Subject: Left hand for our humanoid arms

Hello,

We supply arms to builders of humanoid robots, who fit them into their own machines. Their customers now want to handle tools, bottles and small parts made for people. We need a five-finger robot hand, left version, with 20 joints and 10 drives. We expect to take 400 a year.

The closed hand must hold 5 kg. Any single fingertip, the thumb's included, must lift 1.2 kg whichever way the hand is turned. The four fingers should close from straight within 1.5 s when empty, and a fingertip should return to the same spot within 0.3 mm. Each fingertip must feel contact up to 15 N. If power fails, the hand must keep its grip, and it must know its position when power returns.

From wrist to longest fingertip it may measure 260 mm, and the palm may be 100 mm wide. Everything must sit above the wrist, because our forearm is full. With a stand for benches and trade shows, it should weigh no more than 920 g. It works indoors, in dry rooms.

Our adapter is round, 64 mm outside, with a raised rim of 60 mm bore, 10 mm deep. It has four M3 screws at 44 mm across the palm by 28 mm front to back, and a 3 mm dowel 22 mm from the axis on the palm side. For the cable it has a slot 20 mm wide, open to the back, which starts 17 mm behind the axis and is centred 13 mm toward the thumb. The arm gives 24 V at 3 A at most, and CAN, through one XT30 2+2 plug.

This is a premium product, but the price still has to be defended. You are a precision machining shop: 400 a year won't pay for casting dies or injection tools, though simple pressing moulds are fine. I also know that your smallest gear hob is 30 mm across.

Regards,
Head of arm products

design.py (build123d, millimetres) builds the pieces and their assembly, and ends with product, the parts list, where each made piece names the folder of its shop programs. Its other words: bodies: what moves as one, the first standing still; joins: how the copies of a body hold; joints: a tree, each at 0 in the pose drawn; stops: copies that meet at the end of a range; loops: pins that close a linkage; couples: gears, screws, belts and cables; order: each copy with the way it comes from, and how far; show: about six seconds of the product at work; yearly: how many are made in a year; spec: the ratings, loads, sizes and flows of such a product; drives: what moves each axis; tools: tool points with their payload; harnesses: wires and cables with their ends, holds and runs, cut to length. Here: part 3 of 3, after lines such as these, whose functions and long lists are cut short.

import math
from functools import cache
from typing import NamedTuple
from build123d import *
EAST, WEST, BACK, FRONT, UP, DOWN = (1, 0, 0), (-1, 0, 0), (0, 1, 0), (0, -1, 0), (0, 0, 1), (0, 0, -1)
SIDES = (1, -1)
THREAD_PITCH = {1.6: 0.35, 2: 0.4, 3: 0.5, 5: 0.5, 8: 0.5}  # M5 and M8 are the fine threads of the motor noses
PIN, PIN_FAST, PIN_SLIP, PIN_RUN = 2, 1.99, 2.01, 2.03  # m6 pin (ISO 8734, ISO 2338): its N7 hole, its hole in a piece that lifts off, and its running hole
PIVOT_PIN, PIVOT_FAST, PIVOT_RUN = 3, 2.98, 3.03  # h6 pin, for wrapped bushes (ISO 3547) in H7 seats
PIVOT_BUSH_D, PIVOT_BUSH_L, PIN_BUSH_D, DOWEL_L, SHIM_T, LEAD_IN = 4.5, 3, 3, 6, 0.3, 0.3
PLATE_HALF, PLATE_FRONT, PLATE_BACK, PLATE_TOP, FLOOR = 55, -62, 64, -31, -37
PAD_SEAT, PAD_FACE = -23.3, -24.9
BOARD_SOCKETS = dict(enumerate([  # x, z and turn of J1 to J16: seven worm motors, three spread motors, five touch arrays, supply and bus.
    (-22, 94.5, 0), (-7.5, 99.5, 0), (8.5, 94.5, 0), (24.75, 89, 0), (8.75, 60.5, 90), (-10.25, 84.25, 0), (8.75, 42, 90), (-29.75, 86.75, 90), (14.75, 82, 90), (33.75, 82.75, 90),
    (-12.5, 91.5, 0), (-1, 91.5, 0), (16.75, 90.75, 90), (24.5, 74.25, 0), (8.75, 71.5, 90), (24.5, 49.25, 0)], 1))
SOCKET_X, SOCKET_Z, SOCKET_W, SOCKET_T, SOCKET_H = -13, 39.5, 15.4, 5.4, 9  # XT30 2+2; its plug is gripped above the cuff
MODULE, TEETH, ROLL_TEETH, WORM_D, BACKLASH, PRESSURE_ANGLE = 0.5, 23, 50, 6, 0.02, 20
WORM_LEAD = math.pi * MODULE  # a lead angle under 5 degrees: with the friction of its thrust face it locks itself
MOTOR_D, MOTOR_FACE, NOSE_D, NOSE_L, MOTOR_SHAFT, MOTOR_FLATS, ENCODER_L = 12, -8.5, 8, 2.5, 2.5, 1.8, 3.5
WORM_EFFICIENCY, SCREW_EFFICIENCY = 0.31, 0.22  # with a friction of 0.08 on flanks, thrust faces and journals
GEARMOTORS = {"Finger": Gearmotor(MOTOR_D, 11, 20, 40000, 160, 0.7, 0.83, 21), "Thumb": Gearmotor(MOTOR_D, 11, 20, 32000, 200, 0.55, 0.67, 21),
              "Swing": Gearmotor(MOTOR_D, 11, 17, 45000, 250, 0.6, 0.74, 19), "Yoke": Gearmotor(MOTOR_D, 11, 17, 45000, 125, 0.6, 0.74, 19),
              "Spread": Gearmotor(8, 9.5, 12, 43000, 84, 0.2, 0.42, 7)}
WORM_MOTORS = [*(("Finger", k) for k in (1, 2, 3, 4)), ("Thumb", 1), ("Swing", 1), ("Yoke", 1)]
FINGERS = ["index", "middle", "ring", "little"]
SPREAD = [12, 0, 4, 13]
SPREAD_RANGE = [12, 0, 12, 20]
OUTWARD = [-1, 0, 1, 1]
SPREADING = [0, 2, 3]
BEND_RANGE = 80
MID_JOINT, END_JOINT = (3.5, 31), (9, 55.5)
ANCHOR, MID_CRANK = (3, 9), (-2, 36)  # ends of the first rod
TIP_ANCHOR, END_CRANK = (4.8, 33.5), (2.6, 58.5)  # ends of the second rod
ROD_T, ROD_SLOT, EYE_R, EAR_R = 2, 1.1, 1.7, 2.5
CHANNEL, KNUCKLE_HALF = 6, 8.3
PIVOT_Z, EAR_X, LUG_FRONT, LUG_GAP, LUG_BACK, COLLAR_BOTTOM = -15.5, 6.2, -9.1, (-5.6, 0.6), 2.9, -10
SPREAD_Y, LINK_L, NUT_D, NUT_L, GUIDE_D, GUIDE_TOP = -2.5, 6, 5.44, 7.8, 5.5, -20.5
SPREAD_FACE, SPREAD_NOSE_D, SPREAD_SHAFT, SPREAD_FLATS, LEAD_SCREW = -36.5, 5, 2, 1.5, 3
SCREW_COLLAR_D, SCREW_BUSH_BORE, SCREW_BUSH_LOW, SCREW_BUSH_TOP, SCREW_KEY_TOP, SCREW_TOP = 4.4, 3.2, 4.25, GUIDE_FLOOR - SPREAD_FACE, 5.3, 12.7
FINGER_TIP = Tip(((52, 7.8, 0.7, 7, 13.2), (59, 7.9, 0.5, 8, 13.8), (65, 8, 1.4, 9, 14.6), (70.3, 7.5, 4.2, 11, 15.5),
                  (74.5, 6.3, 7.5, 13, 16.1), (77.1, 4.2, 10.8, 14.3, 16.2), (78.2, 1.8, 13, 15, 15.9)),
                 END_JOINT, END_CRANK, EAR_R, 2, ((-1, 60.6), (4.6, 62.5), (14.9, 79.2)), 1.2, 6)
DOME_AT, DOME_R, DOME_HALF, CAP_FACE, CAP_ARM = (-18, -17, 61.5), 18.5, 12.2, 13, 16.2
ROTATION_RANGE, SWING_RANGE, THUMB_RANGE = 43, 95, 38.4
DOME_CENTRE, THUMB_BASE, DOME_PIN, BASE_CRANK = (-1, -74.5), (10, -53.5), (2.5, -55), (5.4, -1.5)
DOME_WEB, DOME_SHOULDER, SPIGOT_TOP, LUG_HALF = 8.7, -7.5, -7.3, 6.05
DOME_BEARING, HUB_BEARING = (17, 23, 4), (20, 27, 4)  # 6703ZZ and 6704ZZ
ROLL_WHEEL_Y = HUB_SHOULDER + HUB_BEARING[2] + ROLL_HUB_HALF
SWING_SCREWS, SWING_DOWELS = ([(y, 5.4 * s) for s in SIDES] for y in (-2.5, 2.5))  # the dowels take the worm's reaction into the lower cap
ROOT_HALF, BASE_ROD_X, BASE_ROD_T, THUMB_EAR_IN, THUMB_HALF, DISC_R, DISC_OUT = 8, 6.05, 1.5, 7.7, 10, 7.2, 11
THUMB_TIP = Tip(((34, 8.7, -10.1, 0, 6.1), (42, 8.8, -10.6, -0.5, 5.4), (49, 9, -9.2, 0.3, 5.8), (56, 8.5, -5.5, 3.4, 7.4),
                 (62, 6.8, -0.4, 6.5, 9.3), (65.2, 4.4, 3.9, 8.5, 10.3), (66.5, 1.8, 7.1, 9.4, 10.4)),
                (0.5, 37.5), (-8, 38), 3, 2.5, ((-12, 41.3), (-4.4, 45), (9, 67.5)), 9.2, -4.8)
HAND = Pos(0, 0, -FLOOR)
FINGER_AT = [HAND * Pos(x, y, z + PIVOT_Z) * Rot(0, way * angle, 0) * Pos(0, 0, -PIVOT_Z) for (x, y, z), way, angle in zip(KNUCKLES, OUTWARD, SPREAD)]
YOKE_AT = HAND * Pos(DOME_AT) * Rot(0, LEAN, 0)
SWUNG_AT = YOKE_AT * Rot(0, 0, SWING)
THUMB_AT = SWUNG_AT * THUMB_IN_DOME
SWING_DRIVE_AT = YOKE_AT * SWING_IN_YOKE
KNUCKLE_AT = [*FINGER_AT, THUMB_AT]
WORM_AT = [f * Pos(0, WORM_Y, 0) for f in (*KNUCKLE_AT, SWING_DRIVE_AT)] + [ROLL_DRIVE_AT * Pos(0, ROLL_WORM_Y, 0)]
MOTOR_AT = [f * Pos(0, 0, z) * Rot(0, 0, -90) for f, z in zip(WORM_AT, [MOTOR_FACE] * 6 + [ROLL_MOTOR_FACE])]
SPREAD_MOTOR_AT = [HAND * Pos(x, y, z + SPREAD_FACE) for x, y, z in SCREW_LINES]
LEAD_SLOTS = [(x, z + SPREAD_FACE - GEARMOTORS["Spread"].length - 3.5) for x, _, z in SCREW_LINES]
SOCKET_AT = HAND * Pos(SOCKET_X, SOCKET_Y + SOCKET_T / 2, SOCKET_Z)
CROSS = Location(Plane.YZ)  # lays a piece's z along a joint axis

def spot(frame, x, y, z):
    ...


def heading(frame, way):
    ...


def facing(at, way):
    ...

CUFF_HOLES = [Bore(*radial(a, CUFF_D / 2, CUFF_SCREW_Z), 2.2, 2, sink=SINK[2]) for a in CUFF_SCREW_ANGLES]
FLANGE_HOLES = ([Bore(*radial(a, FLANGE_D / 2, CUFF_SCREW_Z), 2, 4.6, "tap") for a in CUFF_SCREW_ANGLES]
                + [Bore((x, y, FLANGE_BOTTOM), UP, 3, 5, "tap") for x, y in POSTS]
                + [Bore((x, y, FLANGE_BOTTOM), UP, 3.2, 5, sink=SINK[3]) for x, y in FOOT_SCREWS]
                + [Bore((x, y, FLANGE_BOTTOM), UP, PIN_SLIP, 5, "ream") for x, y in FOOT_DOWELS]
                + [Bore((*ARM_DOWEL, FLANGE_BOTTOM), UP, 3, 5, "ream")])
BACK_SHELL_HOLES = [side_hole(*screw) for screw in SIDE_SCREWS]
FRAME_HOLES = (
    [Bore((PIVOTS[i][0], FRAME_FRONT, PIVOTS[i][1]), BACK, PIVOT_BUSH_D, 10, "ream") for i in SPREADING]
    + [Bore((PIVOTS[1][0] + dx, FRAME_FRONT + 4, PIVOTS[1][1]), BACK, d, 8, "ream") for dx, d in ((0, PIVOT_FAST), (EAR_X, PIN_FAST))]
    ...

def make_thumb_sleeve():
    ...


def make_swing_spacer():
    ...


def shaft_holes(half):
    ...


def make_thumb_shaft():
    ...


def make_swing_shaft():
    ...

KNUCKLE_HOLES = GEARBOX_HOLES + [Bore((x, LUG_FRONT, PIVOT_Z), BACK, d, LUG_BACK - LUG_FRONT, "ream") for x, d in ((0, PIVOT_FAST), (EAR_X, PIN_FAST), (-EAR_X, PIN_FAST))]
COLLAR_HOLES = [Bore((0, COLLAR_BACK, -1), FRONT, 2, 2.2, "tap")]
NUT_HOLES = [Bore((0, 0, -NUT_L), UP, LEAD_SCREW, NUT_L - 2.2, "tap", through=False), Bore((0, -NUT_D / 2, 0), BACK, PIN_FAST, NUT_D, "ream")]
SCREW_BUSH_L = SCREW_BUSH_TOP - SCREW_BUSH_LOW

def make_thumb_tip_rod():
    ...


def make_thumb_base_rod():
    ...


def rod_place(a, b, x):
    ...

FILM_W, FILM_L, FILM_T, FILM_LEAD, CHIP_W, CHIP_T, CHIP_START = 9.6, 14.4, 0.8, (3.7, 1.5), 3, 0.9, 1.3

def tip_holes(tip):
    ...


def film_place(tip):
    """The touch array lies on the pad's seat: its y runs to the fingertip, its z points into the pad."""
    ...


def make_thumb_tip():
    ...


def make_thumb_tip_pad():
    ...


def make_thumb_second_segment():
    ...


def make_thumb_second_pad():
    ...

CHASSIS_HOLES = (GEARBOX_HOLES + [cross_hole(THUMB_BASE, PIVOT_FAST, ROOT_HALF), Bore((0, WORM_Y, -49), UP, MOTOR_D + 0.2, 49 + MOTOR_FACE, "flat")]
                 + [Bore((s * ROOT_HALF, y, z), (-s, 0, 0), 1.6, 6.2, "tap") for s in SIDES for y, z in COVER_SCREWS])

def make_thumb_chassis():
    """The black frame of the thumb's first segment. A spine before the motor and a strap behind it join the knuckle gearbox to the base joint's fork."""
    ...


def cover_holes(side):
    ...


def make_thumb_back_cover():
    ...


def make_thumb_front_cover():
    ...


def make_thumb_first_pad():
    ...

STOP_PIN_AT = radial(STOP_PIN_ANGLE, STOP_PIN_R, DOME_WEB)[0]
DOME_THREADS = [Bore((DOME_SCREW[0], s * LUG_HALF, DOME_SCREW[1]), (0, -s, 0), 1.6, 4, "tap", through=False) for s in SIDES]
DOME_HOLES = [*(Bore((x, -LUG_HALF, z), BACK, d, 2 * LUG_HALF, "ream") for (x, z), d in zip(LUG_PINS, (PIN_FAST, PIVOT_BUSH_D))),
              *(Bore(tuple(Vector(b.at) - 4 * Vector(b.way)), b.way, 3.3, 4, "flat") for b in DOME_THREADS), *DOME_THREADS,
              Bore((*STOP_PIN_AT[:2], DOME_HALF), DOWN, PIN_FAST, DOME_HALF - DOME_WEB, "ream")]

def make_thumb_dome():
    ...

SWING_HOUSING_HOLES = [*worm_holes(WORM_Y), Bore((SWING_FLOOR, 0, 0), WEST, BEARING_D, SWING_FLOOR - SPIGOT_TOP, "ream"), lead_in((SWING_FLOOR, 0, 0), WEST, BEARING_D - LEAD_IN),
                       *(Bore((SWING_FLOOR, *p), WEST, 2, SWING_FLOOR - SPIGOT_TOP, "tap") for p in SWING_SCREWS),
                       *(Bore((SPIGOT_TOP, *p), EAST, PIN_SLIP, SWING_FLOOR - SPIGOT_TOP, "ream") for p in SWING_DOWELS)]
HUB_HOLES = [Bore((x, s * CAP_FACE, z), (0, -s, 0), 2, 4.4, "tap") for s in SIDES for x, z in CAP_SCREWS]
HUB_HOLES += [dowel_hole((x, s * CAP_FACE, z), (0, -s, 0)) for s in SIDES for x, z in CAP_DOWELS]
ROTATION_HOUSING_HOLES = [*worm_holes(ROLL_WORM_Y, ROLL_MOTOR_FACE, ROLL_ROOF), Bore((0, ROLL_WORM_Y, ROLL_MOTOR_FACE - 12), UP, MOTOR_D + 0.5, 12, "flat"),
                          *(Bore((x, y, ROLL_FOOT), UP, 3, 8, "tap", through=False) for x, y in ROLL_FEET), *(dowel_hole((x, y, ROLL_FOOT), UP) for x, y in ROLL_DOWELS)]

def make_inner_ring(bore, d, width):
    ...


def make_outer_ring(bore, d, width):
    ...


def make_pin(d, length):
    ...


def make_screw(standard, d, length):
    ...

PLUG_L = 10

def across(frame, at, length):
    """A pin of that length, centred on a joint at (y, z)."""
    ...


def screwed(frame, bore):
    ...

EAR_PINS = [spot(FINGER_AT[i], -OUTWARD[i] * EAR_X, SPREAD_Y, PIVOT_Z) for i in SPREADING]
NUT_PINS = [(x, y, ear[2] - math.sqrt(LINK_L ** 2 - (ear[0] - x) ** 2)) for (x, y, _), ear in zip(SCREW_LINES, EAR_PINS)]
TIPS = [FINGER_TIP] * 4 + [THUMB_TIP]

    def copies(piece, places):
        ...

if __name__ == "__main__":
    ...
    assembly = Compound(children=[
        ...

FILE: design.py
        *copies(make_pin(PIN, DOWEL_L), [SWING_DRIVE_AT * facing((SPIGOT_TOP - DOWEL_L / 2, *p), EAST) for p in SWING_DOWELS]),  # Swing pin
        SWING_DRIVE_AT * CROSS * make_swing_shaft(),  # Swing shaft-1
        SWING_DRIVE_AT * CROSS * make_swing_spacer(),  # Swing spacer-1
        YOKE_AT * Pos(0, 0, -DOME_HALF) * make_outer_ring(*DOME_BEARING),  # Dome bearing outer ring-1
        YOKE_AT * Pos(0, 0, -DOME_HALF) * make_inner_ring(*DOME_BEARING),  # Dome bearing inner ring-1
        SWUNG_AT * make_thumb_dome(),  # Thumb dome-1
        SWUNG_AT * Pos(STOP_PIN_AT) * make_pin(PIN, DOWEL_L),  # Stop pin-1
        *copies(make_screw("ISO4762", 1.6, 3), [screwed(SWUNG_AT, b) for b in DOME_THREADS]),  # Dome screw

        THUMB_AT * make_thumb_chassis(),  # Thumb chassis-1
        THUMB_AT * make_thumb_back_cover(),  # Thumb back cover-1
        THUMB_AT * make_thumb_front_cover(),  # Thumb front cover-1
        *copies(make_screw("ISO4762", 1.6, 4), [screwed(THUMB_AT, b) for s in SIDES for b in cover_holes(s)[1::2]]),  # Cover screw
        THUMB_AT * make_thumb_first_pad(),  # Thumb first pad-1
        THUMB_AT * CROSS * make_thumb_shaft(),  # Thumb shaft-1
        *copies(make_thumb_sleeve(), [THUMB_AT * facing((0, 0, 0), (s, 0, 0)) for s in SIDES]),  # Thumb sleeve
        THUMB_AT * make_thumb_second_segment(),  # Thumb second segment-1
        THUMB_AT * make_thumb_second_pad(),  # Thumb second pad-1
        THUMB_AT * make_thumb_tip(),  # Thumb tip-1
        THUMB_AT * make_thumb_tip_pad(),  # Thumb tip pad-1
        THUMB_AT * rod_place(ANCHOR, THUMB_TIP.crank, -ROD_T / 2) * make_thumb_tip_rod(),  # Thumb tip rod-1
        *copies(make_thumb_base_rod(), [THUMB_AT * rod_place(DOME_PIN, BASE_CRANK, x) for x in (BASE_ROD_X, -BASE_ROD_X - BASE_ROD_T)]),  # Thumb base rod
        across(THUMB_AT, THUMB_BASE, 16) * make_pin(PIVOT_PIN, 16),  # Thumb base pin-1
        across(THUMB_AT, DOME_PIN, 16) * make_pin(PIN, 16),  # Dome pin-1
        *copies(make_pin(PIN, 5), [THUMB_AT * facing((s * CHANNEL, *BASE_CRANK), (s, 0, 0)) for s in SIDES]),  # Thumb crank pin
        across(THUMB_AT, THUMB_TIP.joint, 16) * make_pin(PIN, 16),  # Thumb end pin-1
    ])


# ================================================================ the product
def named(piece, *numbers):
    return [f"{piece}-{n}" for n in numbers]


def numbered(n, *pieces):
    return [f"{piece}-{n}" for piece in pieces]


def made(material, finish, *names):
    return {name: {"folder": name.lower().replace(" ", "_"), "material": material, "finish": finish} for name in names}


def tapped(bores):
    return [{"male": False, "d": b.d, "pitch": THREAD_PITCH[b.d], "from": b.at, "to": tuple(Vector(b.at) + Vector(b.way) * b.depth)} for b in bores if b.kind == "tap"]


def male(d, z0, z1):
    return [{"male": True, "d": d, "pitch": THREAD_PITCH[d], "from": [0, 0, z0], "to": [0, 0, z1]}]


BEARINGS = {"Dome": ("ball bearing 6703ZZ 17 x 23 x 4", 4), "Hub": ("ball bearing 6704ZZ 20 x 27 x 4", 5.6)}
pieces = {
    **made("aluminium 6061-T6", "satin aluminium", "Cuff", "Wrist flange", "Wrist post", "Back shell", "Lower palm shell", "Upper palm shell",
           "Knuckle collar", "Second segment", "Fingertip", "Thumb tip", "Thumb back cover", "Thumb front cover"),
    **made("aluminium 6061-T6", "black anodised aluminium", "Palm frame", "Rotation housing"),
    **made("aluminium 7075-T6", "satin aluminium", "First segment", "Thumb second segment", "Thumb dome", "Upper yoke cap", "Lower yoke cap"),
    **made("aluminium 7075-T6", "black anodised aluminium", "Knuckle housing", "Thumb chassis", "Swing housing", "Yoke hub"),
    **made("brass C360", "brass", "Knuckle block", "Spread nut", "Swing spacer"),
    **made("phosphor bronze", "bronze", "Worm bush", "Worm foot bush", "Thrust sleeve", "Joint bush", "Middle joint bush", "End joint bush", "Screw bush", "Thrust washer"),
    **made("case-hardening steel 16MnCr5", "steel", "Worm wheel", "Rotation wheel"),
    **made("bearing steel 100Cr6", "steel", "Worm"),
    **made("alloy steel 42CrMo4", "steel", "Knuckle shaft", "Thumb shaft", "Swing shaft", "Journal sleeve", "Thumb sleeve", "Lead screw"),
    **made("alloy steel 42CrMo4", "blackened steel", "First rod", "Second rod", "Thumb tip rod", "Thumb base rod", "Spread link"),
    **made("rubber NBR", "#343438 rubber", "Palm pad", "First pad", "Second pad", "Fingertip pad", "Thumb first pad", "Thumb second pad", "Thumb tip pad"),
    **made("PLA", "black plastic", "Stand"),
    **made("FR4", "black plastic", "Main board"),

    **{name: {"bought": size, "finish": "blackened steel" if name == "Cover screw" else "stainless steel"} for name, size in {
        "Stand screw": "ISO4762 M3x35", "Foot screw": "ISO10642 M3x12", "Cuff screw": "ISO10642 M2x5", "Side screw": "ISO10642 M2x6", "Palm screw": "ISO10642 M2x12",
        "Cap screw": "ISO10642 M2x6", "Board screw": "ISO7045 M2x6", "Shaft screw": "ISO7045 M2x4", "Shaft washer": "ISO7089 M2", "Collar screw": "ISO4026 M2x2",
        "Swing screw": "ISO4762 M2x10", "Cover screw": "ISO4762 M1.6x4", "Dome screw": "ISO4762 M1.6x3",
        "Tongue pin": "ISO2338 2x5", "Nut pin": "ISO2338 2x5", "Thumb crank pin": "ISO2338 2x5"}.items()},
    **{f"{place} pin": {"bought": f"hardened dowel pin {d} {'m6' if d == PIN else 'h6'} x {length}, steel, ISO 8734", "material": "steel", "finish": "steel", "grams": round(0.0062 * d * d * length, 2)}
       for place, (d, length) in {"Block": (2, 10), "Anchor": (2, 8), "Middle joint": (2, 16), "Middle crank": (2, 8), "End joint": (2, 14), "End crank": (2, 10),
                                  "Pivot": (3, 12), "Ear": (2, 12), "Thumb base": (3, 16), "Dome": (2, 16), "Thumb end": (2, 16),
                                  **dict.fromkeys(("Foot", "Cap", "Swing", "Stop"), (PIN, DOWEL_L))}.items()},
    **{f"{place} bearing {ring} ring": {"bought": name, "material": "steel", "finish": "steel", "grams": grams * share}
       for place, (name, grams) in BEARINGS.items() for ring, share in (("outer", 0.7), ("inner", 0.3))},
    **{f"{place} motor": {"bought": unit.sold_as(), "material": "steel", "finish": "steel", "grams": unit.grams,
                          "threads": male(SPREAD_NOSE_D if place == "Spread" else NOSE_D, 0, NOSE_L)} for place, unit in GEARMOTORS.items()},
    **{f"{place} motor shaft": {"bought": unit.sold_as(), "material": "steel", "finish": "steel", "grams": 0.2 if place == "Spread" else 0.4} for place, unit in GEARMOTORS.items()},
    "End joint washer": {"bought": "ptfe washer M2, 2.2 x 5 x 0.3", "material": "PTFE", "finish": "white plastic", "grams": 0.01},
    "Hub ring": {"bought": "spiral retaining ring, light series, for a shaft of 20, 1.14 x 0.56, groove 19.32 x 0.66", "material": "spring steel", "finish": "steel", "grams": 0.3, "flexible": True},
    "Pivot bush": {"bought": "wrapped composite bush 3 x 4.5 x 3", "material": "steel", "finish": "bronze", "grams": 0.2},
    "Touch array": {"bought": "piezoresistive touch array 6 x 12 cells on a board with its scanning controller, half-duplex UART, 3.3 V 5 mA, 20 N", "material": "FR4",
                    "finish": "#b86a1c plastic", "grams": 0.25},
    "Wrist socket": {"bought": "XT30 2+2 socket with solder cups, 15 A", "material": "PA6", "finish": "yellow plastic", "grams": 1.3},
    "Wrist plug": {"bought": "XT30 2+2 cable plug, 15 A", "material": "PA6", "finish": "yellow plastic", "grams": 1.5},
}
for name, bores in {"Wrist flange": FLANGE_HOLES, "Palm frame": FRAME_HOLES, "Knuckle housing": KNUCKLE_HOLES, "Knuckle collar": COLLAR_HOLES, "Spread nut": NUT_HOLES,
                    "Knuckle shaft": shaft_holes(KNUCKLE_HALF), "Thumb shaft": shaft_holes(THUMB_HALF), "Thumb chassis": CHASSIS_HOLES, "Yoke hub": HUB_HOLES,
                    "Thumb dome": DOME_HOLES, "Swing housing": SWING_HOUSING_HOLES, "Rotation housing": ROTATION_HOUSING_HOLES}.items():
    pieces[name]["threads"] = tapped(bores)
pieces["Lead screw"]["threads"] = male(LEAD_SCREW, SCREW_BUSH_TOP, SCREW_TOP)
pieces["Screw bush"]["threads"] = male(SPREAD_NOSE_D, 0, SCREW_BUSH_L)

bodies, joins, joints, stops, loops, couples, drives, order = {"palm": ["Stand-1"]}, [], [], [], [], [], [], []


def body(name, *copies):
    bodies.setdefault(name, []).extend(copies)


def press(holder, *copies):
    joins.extend([copy, holder, "press"] for copy in copies)


def glue(holder, *copies):
    joins.extend([copy, holder, "glue"] for copy in copies)


def lock(holder, *copies):
    glue(holder, *copies)  # medium thread locker, which a tool undoes


def retain(holder, *copies):
    glue(holder, *copies)  # retaining compound fills a sliding fit; it lets go when warmed


def hinge(name, on, moves, frame, at, axis=EAST, span=None, after=None):
    joints.append({"name": name, "type": "hinge", "on": on, "moves": moves, "at": spot(frame, 0, *at), "axis": heading(frame, axis),
                   **({"range": span} if span else {}), **({"after": after} if after else {})})


def stop(joint, between, *angles):
    stops.extend({"joint": joint, "at": angle, "between": between} for angle in angles)


def drive(joint, place, k, ratio, efficiency):
    """A gearmotor turns a joint through a worm or a lead screw of that ratio."""
    unit = GEARMOTORS[place]
    rated, peak = (round(unit.torque(amps) * ratio * efficiency, 2) for amps in (unit.amps, unit.limit))
    drives.append({"joint": joint, "by": numbered(k, f"{place} motor", f"{place} motor shaft"), "rated": rated, "peak": peak, "speed": int(6 * unit.rpm / (unit.ratio * ratio))})


def loop(a, b, frame, at, axis=EAST):
    loops.append({"between": [a, b], "at": spot(frame, 0, *at), "axis": heading(frame, axis)})


def put(copies, frame=None, way=None, travel=25):
    return {"put": [copies] if isinstance(copies, str) else copies, **({"from": heading(frame, Vector(way).normalized()), "travel": travel} if way else {})}


def group(name, *steps):
    order.append({"group": name, "steps": list(steps)})


def rings(place, n):
    return numbered(n, f"{place} bearing outer ring", f"{place} bearing inner ring")


def worm_drive(n, joint, on, housing, wheel, teeth=TEETH, sense=1, foot=None):
    """Worm drive n turns a joint; gives the steps that fit it."""
    f, foot, (place, k) = WORM_AT[n - 1], foot or f"Worm foot bush-{n}", WORM_MOTORS[n - 1]
    case, shaft = numbered(k, f"{place} motor", f"{place} motor shaft")
    body(on, foot, case, f"Worm bush-{n}")
    body(f"{joint} worm", f"Worm-{n}", shaft)
    press(housing, f"Worm bush-{n}")
    retain(housing, foot)
    lock(housing, case)
    hinge(f"{joint} worm", on, f"{joint} worm", f, (0, 0), UP)
    couples.append({"follows": f"{joint} worm", "drive": joint, "ratio": -sense * teeth, "between": [f"Worm-{n}", wheel]})
    drive(joint, place, k, teeth, WORM_EFFICIENCY)
    return [put(f"Worm bush-{n}", f, DOWN, 70), put(f"Worm-{n}", f, DOWN, 70 if n == 5 else 20), put(foot, f, DOWN, 60),
            put([case, shaft], f, DOWN, 60)]  # its last 2.5 mm are five turns of the nose's thread


def knuckle(n, joint, on, moves, housing, shaft, sleeves, segment):
    """The gearbox of knuckle n; gives the steps that build it."""
    f, pair = KNUCKLE_AT[n - 1], (2 * n - 1, 2 * n)
    bushes = named("Joint bush", *pair)
    body(on, housing, *numbered(n, "Knuckle block", "Block pin", "Anchor pin"), *bushes)
    body(moves, shaft, f"Worm wheel-{n}", *sleeves, *named("Shaft washer", *pair), *named("Shaft screw", *pair))
    press(housing, *numbered(n, "Block pin", "Anchor pin"), *bushes)
    retain(shaft, f"Worm wheel-{n}", *sleeves, segment)  # the shaft slides in by hand while the motor inches the wheel round
    lock(shaft, *named("Shaft screw", *pair))
    press(f"Knuckle block-{n}", f"Block pin-{n}")
    return [put(housing), put(bushes[0], f, EAST), put(bushes[1], f, WEST), *worm_drive(n, joint, on, housing, f"Worm wheel-{n}"), put(f"Worm wheel-{n}", f, FRONT),
            put(sleeves[0], f, EAST), put(sleeves[1], f, WEST), put(f"Knuckle block-{n}", f, FRONT), put(f"Block pin-{n}", f, EAST)]


def end_joint(n, on, segment):
    """Gives the steps that bush the blade of an end joint, and stick its washers on with grease."""
    f, bush, pair = KNUCKLE_AT[n - 1], f"End joint bush-{n}", named("End joint washer", 2 * n - 1, 2 * n)
    body(on, bush, *pair)
    press(segment, bush)
    return [put(bush, f, WEST), *(put(washer, f, way, 8) for washer, way in zip(pair, (EAST, WEST)))]


def shaft_steps(n, shaft):
    f = KNUCKLE_AT[n - 1]
    return [put(shaft, f, EAST), *(put(copy, f, way) for k, way in ((2 * n - 1, EAST), (2 * n, WEST)) for copy in numbered(k, "Shaft washer", "Shaft screw"))]


MAKES_WAY = {"ring": {"little spread": SPREAD_RANGE[3] - SPREAD[3]}, "little": {"ring spread": -SPREAD[2]}}  # for its whole range, the neighbour moves aside first
for n, (finger, f) in enumerate(zip(FINGERS, FINGER_AT), 1):
    base = f"{finger} knuckle" if n - 1 in SPREADING else "palm"
    first, second, tip, rod, tip_rod = (f"{finger} {part}" for part in ("first", "second", "tip", "rod", "tip rod"))
    bushes, sleeves = (named(piece, 2 * n - 1, 2 * n) for piece in ("Middle joint bush", "Journal sleeve"))
    body(base, *numbered(n, "Knuckle collar", "Collar screw", "Pivot pin", "Ear pin"))
    body(first, *numbered(n, "First segment", "First pad", "Tongue pin", "Middle joint pin"))
    body(second, *numbered(n, "Second segment", "Second pad", "Middle crank pin"), *bushes)
    body(tip, *numbered(n, "Fingertip", "Fingertip pad", "Touch array", "End joint pin", "End crank pin"))
    body(rod, f"First rod-{n}")
    body(tip_rod, f"Second rod-{n}")
    press(*numbered(n, "Knuckle housing", "Pivot pin", "Ear pin"))
    press(*numbered(n, "First segment", "Tongue pin", "Middle joint pin"))
    press(*numbered(n, "Second segment", "Middle crank pin"), *bushes)
    press(*numbered(n, "Fingertip", "End joint pin", "End crank pin"))
    glue(*numbered(n, "First segment", "First pad"))
    glue(*numbered(n, "Second segment", "Second pad"))
    glue(*numbered(n, "Fingertip", "Fingertip pad", "Touch array"))  # the pad is peeled to change an array, whose leads draw the new ones through their sleeve
    lock(*numbered(n, "Knuckle collar", "Collar screw"))
    if n - 1 in SPREADING:
        hinge(f"{finger} spread", "palm", base, f, (SPREAD_Y, PIVOT_Z), (0, OUTWARD[n - 1], 0), [-SPREAD[n - 1], SPREAD_RANGE[n - 1] - SPREAD[n - 1]], MAKES_WAY.get(finger))
    hinge(f"{finger} bend", base, first, f, (0, 0), span=[0, BEND_RANGE])
    stop(f"{finger} bend", numbered(n, "First segment", "Knuckle housing"), 0)
    hinge(f"{finger} middle joint", first, second, f, MID_JOINT)
    hinge(f"{finger} end joint", second, tip, f, END_JOINT)
    hinge(rod, base, rod, f, ANCHOR)
    hinge(tip_rod, first, tip_rod, f, TIP_ANCHOR)
    loop(rod, second, f, MID_CRANK)
    loop(tip_rod, tip, f, END_CRANK)
    group(second, put(f"Second segment-{n}"), *({"put": [bush], "path": [heading(f, (-s * 4, 0, 0)), heading(f, (0, 0, -15))]} for bush, s in zip(bushes, SIDES)),
          *end_joint(n, second, f"Second segment-{n}"))
    group(tip, put(f"Fingertip-{n}"), put(f"Touch array-{n}", f, FRONT), put(f"Fingertip pad-{n}", f * film_place(FINGER_TIP), UP))
    # The sleeved lead runs ahead of the tip through the two segments, which are still open at both ends, and is laid into the cheek's open groove.
    group(f"{finger} segments", put(f"First segment-{n}"), put(f"Second rod-{n}", f, UP), put(f"Tongue pin-{n}", f, EAST), put(f"@{second}", f, (0, -0.08, 1), 35),
          put(f"Middle joint pin-{n}", f, EAST), put(f"@{tip}", f, UP), put(numbered(n, "End joint pin", "End crank pin"), f, EAST), put(numbered(n, "First pad", "Second pad"), f, FRONT))
    group(finger, *knuckle(n, f"{finger} bend", base, first, f"Knuckle housing-{n}", f"Knuckle shaft-{n}", sleeves, f"First segment-{n}"),
          put(f"Knuckle collar-{n}", f, UP), put(f"Collar screw-{n}", f, BACK), put(f"First rod-{n}", f, UP), put(f"Anchor pin-{n}", f, EAST),
          put(f"@{finger} segments", f, (0, -0.15, 1), 45), *shaft_steps(n, f"Knuckle shaft-{n}"), put(f"Middle crank pin-{n}", f, EAST))

frame_steps = []
for n, (i, nut_pin, motor) in enumerate(zip(SPREADING, NUT_PINS, SPREAD_MOTOR_AT), 1):
    finger = FINGERS[i]
    nut, link, screw = (f"{finger} {part}" for part in ("nut", "link", "screw"))
    body(nut, *numbered(n, "Spread nut", "Nut pin"))
    body(link, f"Spread link-{n}")
    body(screw, *numbered(n, "Lead screw", "Spread motor shaft"))
    press(*numbered(n, "Spread nut", "Nut pin"))
    lock("Palm frame-1", f"Spread motor-{n}")
    lock("Palm frame-1", f"Screw bush-{n}")  # screwed down on the collar, and backed off by the end play
    press("Palm frame-1", *named("Pivot bush", 2 * n - 1, 2 * n))
    joints.append({"name": nut, "type": "slide", "on": "palm", "moves": nut, "at": nut_pin, "axis": UP})
    hinge(link, nut, link, Pos(nut_pin), (0, 0), BACK)
    hinge(screw, "palm", screw, motor, (0, 0), UP)
    loop(link, f"{finger} knuckle", Pos(EAR_PINS[n - 1]), (0, 0), BACK)
    couples.append({"follows": screw, "drive": nut, "ratio": -360 / THREAD_PITCH[LEAD_SCREW], "between": numbered(n, "Lead screw", "Spread nut")})
    drive(f"{finger} spread", "Spread", n, 2 * math.pi * EAR_X / THREAD_PITCH[LEAD_SCREW], SCREW_EFFICIENCY)
    stop(f"{finger} spread", numbered(n, "Spread nut", "Screw bush"), -SPREAD[i])
    group(nut, put(f"Spread nut-{n}"), put(f"Spread link-{n}", HAND, UP), put(f"Nut pin-{n}", HAND, FRONT))
    frame_steps += [put(f"Pivot bush-{2 * n - 1}", HAND, BACK), put(f"Pivot bush-{2 * n}", HAND, FRONT),
                    {"put": numbered(n, "Spread motor", "Spread motor shaft"), "path": [[0, 0, -6], [0, -20, 0]]},  # its nose is screwed in
                    *(put(copy, HAND, UP, 35) for copy in (*numbered(n, "Thrust washer", "Lead screw", "Screw bush"), f"@{nut}"))]
press("Palm frame-1", "Pivot pin-2", "Ear pin-2")  # the middle finger doesn't spread
for n in (4, 3, 1, 2):
    frame_steps += [put(f"@{FINGERS[n - 1]}", FINGER_AT[n - 1], UP, 130), put(numbered(n, "Pivot pin", "Ear pin"), HAND, FRONT)]
group("fingers", put("Palm frame-1"), put(named("Foot pin", 1, 2), HAND, DOWN), *frame_steps)

# The thumb's motor turns its middle joint; one pair of rods leads back to the base joint, one rod on to the end joint.
body("yoke", "Yoke hub-1", "Hub ring-1", "Upper yoke cap-1", "Lower yoke cap-1", "Swing housing-1", "Rotation wheel-1", "Dome bearing inner ring-1", *named("Cap screw", 1, 2, 3, 4),
     *named("Swing screw", 1, 2), *named("Swing pin", 1, 2), *named("Cap pin", 1, 2, 3, 4), *named("Hub bearing inner ring", 1, 2), *named("Joint bush", 11, 12))
body("dome", "Thumb dome-1", "Swing shaft-1", "Swing spacer-1", "Worm wheel-6", "Dome bearing outer ring-1", "Dome pin-1", "Stop pin-1",
     *named("Journal sleeve", 9, 10), *named("Pivot bush", 7, 8), *named("Dome screw", 1, 2))
body("thumb first", "Thumb back cover-1", "Thumb front cover-1", "Thumb first pad-1", "Thumb base pin-1", *named("Cover screw", 1, 2, 3, 4))
body("thumb second", "Thumb second segment-1", "Thumb second pad-1", *named("Thumb crank pin", 1, 2))
body("thumb tip", "Thumb tip-1", "Thumb tip pad-1", "Touch array-5", "End crank pin-5", "Thumb end pin-1")
body("thumb tip rod", "Thumb tip rod-1")
retain("Rotation housing-1", *named("Hub bearing outer ring", 1, 2))
press("Yoke hub-1", "Rotation wheel-1", *named("Hub bearing inner ring", 1, 2), *named("Cap pin", 1, 2, 3, 4))  # the wheel is shrunk on the chilled hub
retain("Lower yoke cap-1", "Dome bearing inner ring-1")
press("Swing housing-1", "Joint bush-11")
press("Upper yoke cap-1", "Joint bush-12")
press("Lower yoke cap-1", *named("Swing pin", 1, 2))
retain("Swing shaft-1", "Worm wheel-6", "Thumb dome-1", *named("Journal sleeve", 9, 10))  # the worm centres the wheel's throat while the compound cures
press("Thumb dome-1", "Dome bearing outer ring-1", "Dome pin-1", "Stop pin-1", *named("Pivot bush", 7, 8))
press("Palm frame-1", *named("Foot pin", 1, 2))
press("Rotation housing-1", *named("Foot pin", 3, 4))
press("Thumb chassis-1", "Thumb base pin-1")
press("Thumb second segment-1", *named("Thumb crank pin", 1, 2))
press("Thumb tip-1", "End crank pin-5", "Thumb end pin-1")
press("Wrist socket-1", "Wrist plug-1")  # its sprung contacts hold it, and it is pulled by hand
joins.append(["Hub ring-1", "Yoke hub-1", "snap"])  # it is wound into its groove
glue("Rotation housing-1", "Wrist socket-1")  # bedded in epoxy on three sides
glue("Thumb first pad-1", "Thumb back cover-1", "Thumb front cover-1")
glue("Thumb second segment-1", "Thumb second pad-1")
glue("Thumb tip-1", "Thumb tip pad-1", "Touch array-5")
glue("Palm pad-1", "Lower palm shell-1", "Upper palm shell-1")  # transfer tape, peeled to reach the palm screws
lock("Yoke hub-1", *named("Cap screw", 1, 2, 3, 4))
lock("Thumb dome-1", *named("Dome screw", 1, 2))
lock("Swing housing-1", *named("Swing screw", 1, 2))
lock("Thumb chassis-1", *named("Cover screw", 1, 2, 3, 4))
lock("Palm frame-1", *named("Foot screw", 1, 2, 3, 4))
lock("Rotation housing-1", *named("Foot screw", 5, 6))
hinge("thumb rotation", "palm", "yoke", YOKE_AT, (ROLL_WHEEL_Y, 0), BACK, [0, ROTATION_RANGE])
hinge("thumb swing", "yoke", "dome", YOKE_AT, (0, 0), UP, [0, SWING_RANGE])
stop("thumb rotation", ["Yoke hub-1", "Rotation housing-1"], 0, ROTATION_RANGE)
stop("thumb swing", ["Stop pin-1", "Upper yoke cap-1"], 0, SWING_RANGE)
hinge("thumb base joint", "dome", "thumb first", THUMB_AT, THUMB_BASE)
hinge("thumb bend", "thumb first", "thumb second", THUMB_AT, (0, 0), span=[0, THUMB_RANGE])
stop("thumb bend", ["Thumb tip-1", "Thumb second segment-1"], 0)
hinge("thumb end joint", "thumb second", "thumb tip", THUMB_AT, THUMB_TIP.joint)
hinge("thumb tip rod", "thumb first", "thumb tip rod", THUMB_AT, ANCHOR)
loop("thumb tip rod", "thumb tip", THUMB_AT, THUMB_TIP.crank)
for n, (rod, s) in enumerate(zip(("thumb back rod", "thumb front rod"), SIDES), 1):
    rod_plane = THUMB_AT * Pos(s * (BASE_ROD_X + BASE_ROD_T / 2), 0, 0)
    body(rod, f"Thumb base rod-{n}")
    hinge(rod, "dome", rod, rod_plane, DOME_PIN)
    loop(rod, "thumb second", rod_plane, BASE_CRANK)

group("thumb", *knuckle(5, "thumb bend", "thumb first", "thumb second", "Thumb chassis-1", "Thumb shaft-1", named("Thumb sleeve", 1, 2), "Thumb second segment-1"),
      put("Thumb tip rod-1", THUMB_AT, UP), put("Anchor pin-5", THUMB_AT, EAST), put("Thumb base rod-1", THUMB_AT, EAST),
      put("Thumb base rod-2", THUMB_AT, WEST), put("Thumb second segment-1", THUMB_AT, (0, -0.3, 1), 55), *shaft_steps(5, "Thumb shaft-1"),
      put("Thumb crank pin-1", THUMB_AT, EAST), put("Thumb crank pin-2", THUMB_AT, WEST), *end_joint(5, "thumb second", "Thumb second segment-1"),
      put("Thumb tip-1", THUMB_AT, UP), put(["Thumb end pin-1", "End crank pin-5"], THUMB_AT, EAST), put("Touch array-5", THUMB_AT, FRONT),
      put("Thumb back cover-1", THUMB_AT, EAST), put(named("Cover screw", 1, 2), THUMB_AT, EAST), put("Thumb front cover-1", THUMB_AT, WEST), put(named("Cover screw", 3, 4), THUMB_AT, WEST),
      put(["Thumb first pad-1", "Thumb second pad-1"], THUMB_AT, FRONT), put("Thumb tip pad-1", THUMB_AT * film_place(THUMB_TIP), UP))
group("swing drive", put("Swing housing-1"), put("Joint bush-11", YOKE_AT, UP), *worm_drive(6, "thumb swing", "yoke", "Swing housing-1", "Worm wheel-6"),
      put("Worm wheel-6", SWING_DRIVE_AT, FRONT), put("Journal sleeve-9", YOKE_AT, DOWN), put("Swing spacer-1", YOKE_AT, UP))
group("upper cap", put("Upper yoke cap-1"), put("Joint bush-12", YOKE_AT, DOWN))
group("lower cap", put("Lower yoke cap-1"), put(named("Swing pin", 1, 2), YOKE_AT, UP))
group("hub", put("Yoke hub-1"), put(rings("Hub", 1), HAND, BACK), put("Rotation wheel-1", HAND, BACK))
group("yoke", put("Thumb dome-1"), put("Stop pin-1", YOKE_AT, UP), put("Pivot bush-7", THUMB_AT, EAST), put("Pivot bush-8", THUMB_AT, WEST), put(rings("Dome", 1), YOKE_AT, DOWN),
      put("Dome screw-1", SWUNG_AT, BACK), put("Dome screw-2", SWUNG_AT, FRONT), put("@swing drive", SWUNG_AT, (1, 0.2, 0), 45), put("Swing shaft-1", YOKE_AT, UP), put("Journal sleeve-10", YOKE_AT, UP),
      put("@lower cap", YOKE_AT, DOWN), put(named("Swing screw", 1, 2), YOKE_AT, DOWN), put("@upper cap", YOKE_AT, UP), put("@hub", HAND, BACK, 30),
      *(put(named(piece, *pair), YOKE_AT, way) for piece in ("Cap pin", "Cap screw") for pair, way in (((1, 2), UP), ((3, 4), DOWN))))
bush_step, worm_step, *motor_steps = worm_drive(7, "thumb rotation", "palm", "Rotation housing-1", "Rotation wheel-1", ROLL_TEETH, -1, "Thrust sleeve-1")
group("thumb base", put("Rotation housing-1"), put(named("Foot pin", 3, 4), HAND, DOWN), bush_step, put("@yoke", HAND, FRONT), put(rings("Hub", 2), HAND, BACK),
      put("Hub ring-1", HAND, BACK), {**worm_step, "lead": WORM_LEAD, "at": spot(WORM_AT[6], 0, 0, 0)}, *motor_steps, put("Wrist socket-1", HAND, BACK))
group("hand", put("Wrist flange-1"), put("@thumb base", HAND, UP), put(named("Foot screw", 5, 6), HAND, DOWN), put("@fingers", HAND, UP, 70),
      put(named("Foot screw", 1, 2, 3, 4), HAND, DOWN), put("Main board-1", HAND, BACK), put(named("Board screw", 1, 2, 3), HAND, BACK),
      {"put": ["Lower palm shell-1"], "path": [[-6.9, -9.2, 0], [-0.3, -2, 0], [-20, -30, 0]]},  # over the dome's lug
      put("Upper palm shell-1", HAND, FRONT), put(named("Palm screw", 1, 2, 3, 4, 5), HAND, FRONT),
      put("@thumb", THUMB_AT, UP), put(["Thumb base pin-1", "Dome pin-1"], THUMB_AT, WEST), put("Back shell-1", HAND, BACK, 50),
      *(put(f"Side screw-{n}", screwed(HAND, b), UP) for n, b in enumerate(BACK_SHELL_HOLES, 1)), put("Palm pad-1", HAND, FRONT),
      put("Cuff-1", HAND, DOWN), *(put(f"Cuff screw-{n}", screwed(HAND, b), UP) for n, b in enumerate(CUFF_HOLES, 1)), put("Wrist plug-1", HAND, DOWN, 50))
order += [put("Stand-1"), put(named("Wrist post", 1, 2, 3, 4), HAND, UP), put("@hand", HAND, UP), put(named("Stand screw", 1, 2, 3, 4), HAND, DOWN, 55)]

# Rails: 24 V, 3 A at most, from the arm by the Supply lead, Wrist socket and Inlet to J16 and its 3 A fuse; the arm's stop button cuts it, and the worms then hold.
#        12 V, 5 A from U3 for the ten bridges (U5 to U9). Five digits and the swing at their limits take 4.7 A; the controller reads each current and keeps the sum under 5 A.
#        The suppressor D5 takes what the motors give back as they brake.
#        3.3 V, 2 A from U4 for controller, bus and encoders; each lead that crosses a finger's or the thumb's joints takes it through a 50 mA resettable fuse.
# Angles: each axis is zeroed once against its stop. When the 24 V fail, a capacitor keeps the 3.3 V up while the motors are braked and their counts go into
#        the FRAM U10. Worms and lead screws can't be driven back, so the angles hold at the next start.
# Motor n and its encoder reach socket Jn by six leads of their own
MOTOR_WIRE, FINE_WIRE = "AWG30 PTFE flex", "AWG32 PTFE flex"
MOTORS = [(f"{place} motor-{k}", f, GEARMOTORS[place]) for (place, k), f in zip([*WORM_MOTORS, *(("Spread", k) for k in (1, 2, 3))], MOTOR_AT + SPREAD_MOTOR_AT)]
BUS = [("CANL", "blue", 0.05), ("CANH", "white", 0.05), ("GND", "black", 3), ("+24V", "red", 3)]
GROOVE = [(5.05, 5.55, 6), (5.05, 5.55, 0), (4.95, 4.1, -9)]  # down a gearbox's cheek
FINGER_WAY = [(3.2, 5.2, 52), (3.2, 5.8, 44), (3.5, 7.2, 33), (3.8, 6.6, 26), (4.9, 5.6, 13), *GROOVE, (7, 6.5, -17), (7, 15, -23)]
THUMB_WAY = [(3.6, -4.2, 32), (3.5, -3.8, 26), (3.6, -0.5, 18), (3.8, 2.4, 12), *GROOVE, (4.6, 2.5, -16), (4.2, 0.2, -30), (4, -0.6, -41), (2, -0.3, -48)]
BOARD_STEP, THUMB_STEP = "Board screw-3", "Dome pin-1"


def led(frame, points):
    return [spot(frame, *p) for p in points]


def dome_way(lane):
    """In by the dome's window, over the swing motor and out through the hollow hub. A draw cord, laid while the yoke is built, pulls the leads through."""
    return led(SWUNG_AT, [(-17, lane, 6.3), (-11, 2 + lane, 6.8)]) + led(YOKE_AT, [(x - lane, y, 7.4) for x, y in ((-7.5, 3), (-3, 14), (-0.5, 22), (0, 34))])


def over(n, height=10):
    """A point over socket Jn."""
    x, z, _ = BOARD_SOCKETS[n]
    return spot(HAND, x, height, z)


def socket_end(n, threaded=None):
    """threaded: the lead passes where its housing can't, and gets this after the step named."""
    return {f"J{n}": {"board": "Main board-1", "ref": f"J{n}", "keyed": "numbered sleeve and cut length", **({"fitted_in_place": True, "after": threaded} if threaded else {})}}


def motor_lead(name, n, length, *way):
    copy, f, unit = MOTORS[n - 1]
    in_thumb = copy == "Thumb motor-1"
    cores = [(f"M{n}P", "red", unit.amps), (f"M{n}N", "black", unit.amps), ("VTHUMB" if in_thumb else "+3V3", "brown", 0.01), ("GND", "grey", 0.01),
             (f"E{n}A", "blue", 0.001), (f"E{n}B", "violet", 0.001)]
    end = {"on": copy, "by": "lead", "at": spot(f, 0, 0, -unit.length), "out": heading(f, DOWN),
           "pins": {str(k): spot(f * Rot(0, 0, 60 * k), 0.7, 0, -unit.length) for k in range(1, 7)}}
    return {"name": f"{name} motor", "after": "Touch array-5" if in_thumb else BOARD_STEP,
            "ends": {"motor": end, **socket_end(n, THUMB_STEP if in_thumb else None)}, "runs": [["motor", length, *way, f"J{n}"]],
            "wires": [[net, f"motor.{k}", f"J{n}.{k}", f"{MOTOR_WIRE if k < 3 else FINE_WIRE} {colour}", load] for k, (net, colour, load) in enumerate(cores, 1)]}


def touch_lead(name, n, run, tie):
    """The array's adhesive fills the hole under it and holds the sleeve's end. The sleeve slides through the joints; its slack lies in the palm,
    ahead of a tie that keeps the pull off the plug."""
    f, tip, socket, step = KNUCKLE_AT[n - 1], TIPS[n - 1], len(MOTORS) + n, BOARD_STEP if n < 5 else THUMB_STEP
    hole, pads = tip_holes(tip)[-1], spot(f * film_place(tip), *FILM_LEAD, 0)
    out = heading(f, -Vector(hole.way))
    end = {"on": f"Touch array-{n}", "by": "lead", "at": pads, "out": out, "pins": {str(k): spot(facing(pads, out) * Rot(0, 0, 120 * k), 0.4, 0, 0) for k in (1, 2, 3)}}
    cores = [(f"VTOUCH{n}", "brown"), (f"TOUCH{n}", "grey"), ("GND", "black")]
    return {"name": f"{name} touch", "after": f"Touch array-{n}", "ends": {"film": end, **socket_end(socket, step)},
            "holds": {"tie": {**tie, "after": step}}, "runs": [{"via": ["film", *run, f"J{socket}"], "cover": "sleeve"}],
            "wires": [[net, f"film.{k}", f"J{socket}.{k}", f"{FINE_WIRE} {colour}", 0.005] for k, (net, colour) in enumerate(cores, 1)]}


harnesses = [
    *(motor_lead(f"{finger} bend", n, length, over(n)) for n, (finger, length) in enumerate(zip(FINGERS, (24, 23, 24, 26)), 1)),
    *(motor_lead(f"{FINGERS[i]} spread", n, length, *led(HAND, [(x, -4, z), (x, 6, z)]), over(n)) for n, (i, (x, z), length) in enumerate(zip(SPREADING, LEAD_SLOTS, (37, 37, 39)), 8)),
    *(touch_lead(finger, n, [121, *led(f, FINGER_WAY), "tie", length], {"tie": f"Finger motor-{n}", "at": spot(f, 1, 16, -36), "along": heading(f, DOWN)})
      for n, (finger, f, length) in enumerate(zip(FINGERS, FINGER_AT, (32, 32, 31, 41)), 1)),
    motor_lead("thumb bend", 5, 120, *led(THUMB_AT, [(0, 6, -47.3), (-1, 0.5, -47.5)]), *dome_way(-1.1), *led(HAND, [(-14, 22.5, 69.5), (-6, 21, 66), (4, 17, 62)])),
    touch_lead("thumb", 5, [192, *led(THUMB_AT, THUMB_WAY), *dome_way(1.1), *led(HAND, [(-14, 22, 71.5)]), "tie", 24],
               {"by": "glue", "on": "Rotation housing-1", "at": spot(HAND, -7, 19.4, 71), "along": EAST}),
    motor_lead("thumb swing", 6, 40, *led(HAND, [(-12.5, 26, 67), (-12, 23, 73), (-11, 19.5, 80)])),
    motor_lead("thumb rotation", 7, 45, *led(HAND, [(2, 10.5, 15.5), (7, 11, 22), (8.8, 13, 35)])),
    {"name": "Inlet", "after": BOARD_STEP,
     "ends": {"socket": {"on": "Wrist socket-1", "by": "solder", "at": spot(SOCKET_AT, 0, 0, SOCKET_H), "out": UP, "row": EAST, "pitch": 2.5}, **socket_end(16)},
     "runs": [{"via": ["socket", 52, *led(HAND, [(-9, 20.7, 53), (-2, 19.5, 53.5), (12, 18, 52)]), "J16"], "cover": "twisted"}],
     "wires": [[net, f"socket.{k}", f"J16.{k}", f"AWG{24 if amps > 1 else 28} PTFE {colour}", amps] for k, (net, colour, amps) in enumerate(BUS, 1)]},
    {"name": "Supply lead", "after": "Wrist plug-1",
     "ends": {"plug": {"on": "Wrist socket-1", "drawn": "Wrist plug-1", "by": "XT30 4", "at": spot(SOCKET_AT, 0, 0, -PLUG_L), "out": DOWN},
              "arm": {"by": "open", "at": spot(HAND, SOCKET_X, PLATE_BACK + 4, PLATE_TOP + 2.1), "out": FRONT}},
     "runs": [["plug", 99, *led(HAND, [(SOCKET_X, 22, -3), (SOCKET_X, 32, PLATE_TOP + 7)]), "arm"]],
     "cables": [{"kind": "4x0.34 black flex cable", "d": 4.4, "from": "plug", "to": "arm", "cores": [[net, str(k), str(k), colour, amps] for k, (net, colour, amps) in enumerate(BUS, 1)]}]},
]

BENDS = [f"{finger} bend" for finger in FINGERS]
product = {
    "name": "Five-finger robot hand, left, 20 joints and 10 drives",
    "yearly": 400,
    "pieces": pieces, "bodies": bodies, "joins": joins, "joints": joints, "stops": stops, "loops": loops, "couples": couples, "drives": drives,
    "order": order, "harnesses": harnesses,
    "tools": [{"on": "Palm pad-1", "at": spot(HAND, 2, PAD_FACE - 20, 110), "payload_kg": 5},
              *({"on": f"Fingertip pad-{n}", "at": spot(f, 0, 4, 72), "payload_kg": 1.2} for n, f in enumerate(FINGER_AT, 1)),
              {"on": "Thumb tip pad-1", "at": spot(THUMB_AT, 0, -7, 56), "payload_kg": 1.2}],
    "show": [{"move": dict.fromkeys(BENDS, 72) | {f"{FINGERS[i]} spread": -SPREAD[i] for i in SPREADING}, "seconds": 1.3},
             {"move": dict(zip(BENDS, (40, 15, 10, 5))), "seconds": 1.1},
             {"move": {"thumb rotation": 41, "thumb swing": 9, "thumb bend": 30}, "seconds": 1.1},
             {"move": {"index bend": 10, "thumb bend": 20}, "seconds": 0.5},
             {"move": {"middle bend": 44, "thumb swing": 15, "thumb bend": 35}, "seconds": 0.6},
             {"move": dict.fromkeys(BENDS, 25) | {"thumb swing": 80, "thumb rotation": 35, "thumb bend": 20}, "seconds": 1.6},
             {"move": {d["joint"]: 0 for d in drives}, "seconds": 1.9}],
    "spec": {"grams": 920,
             "volts": 24},
}
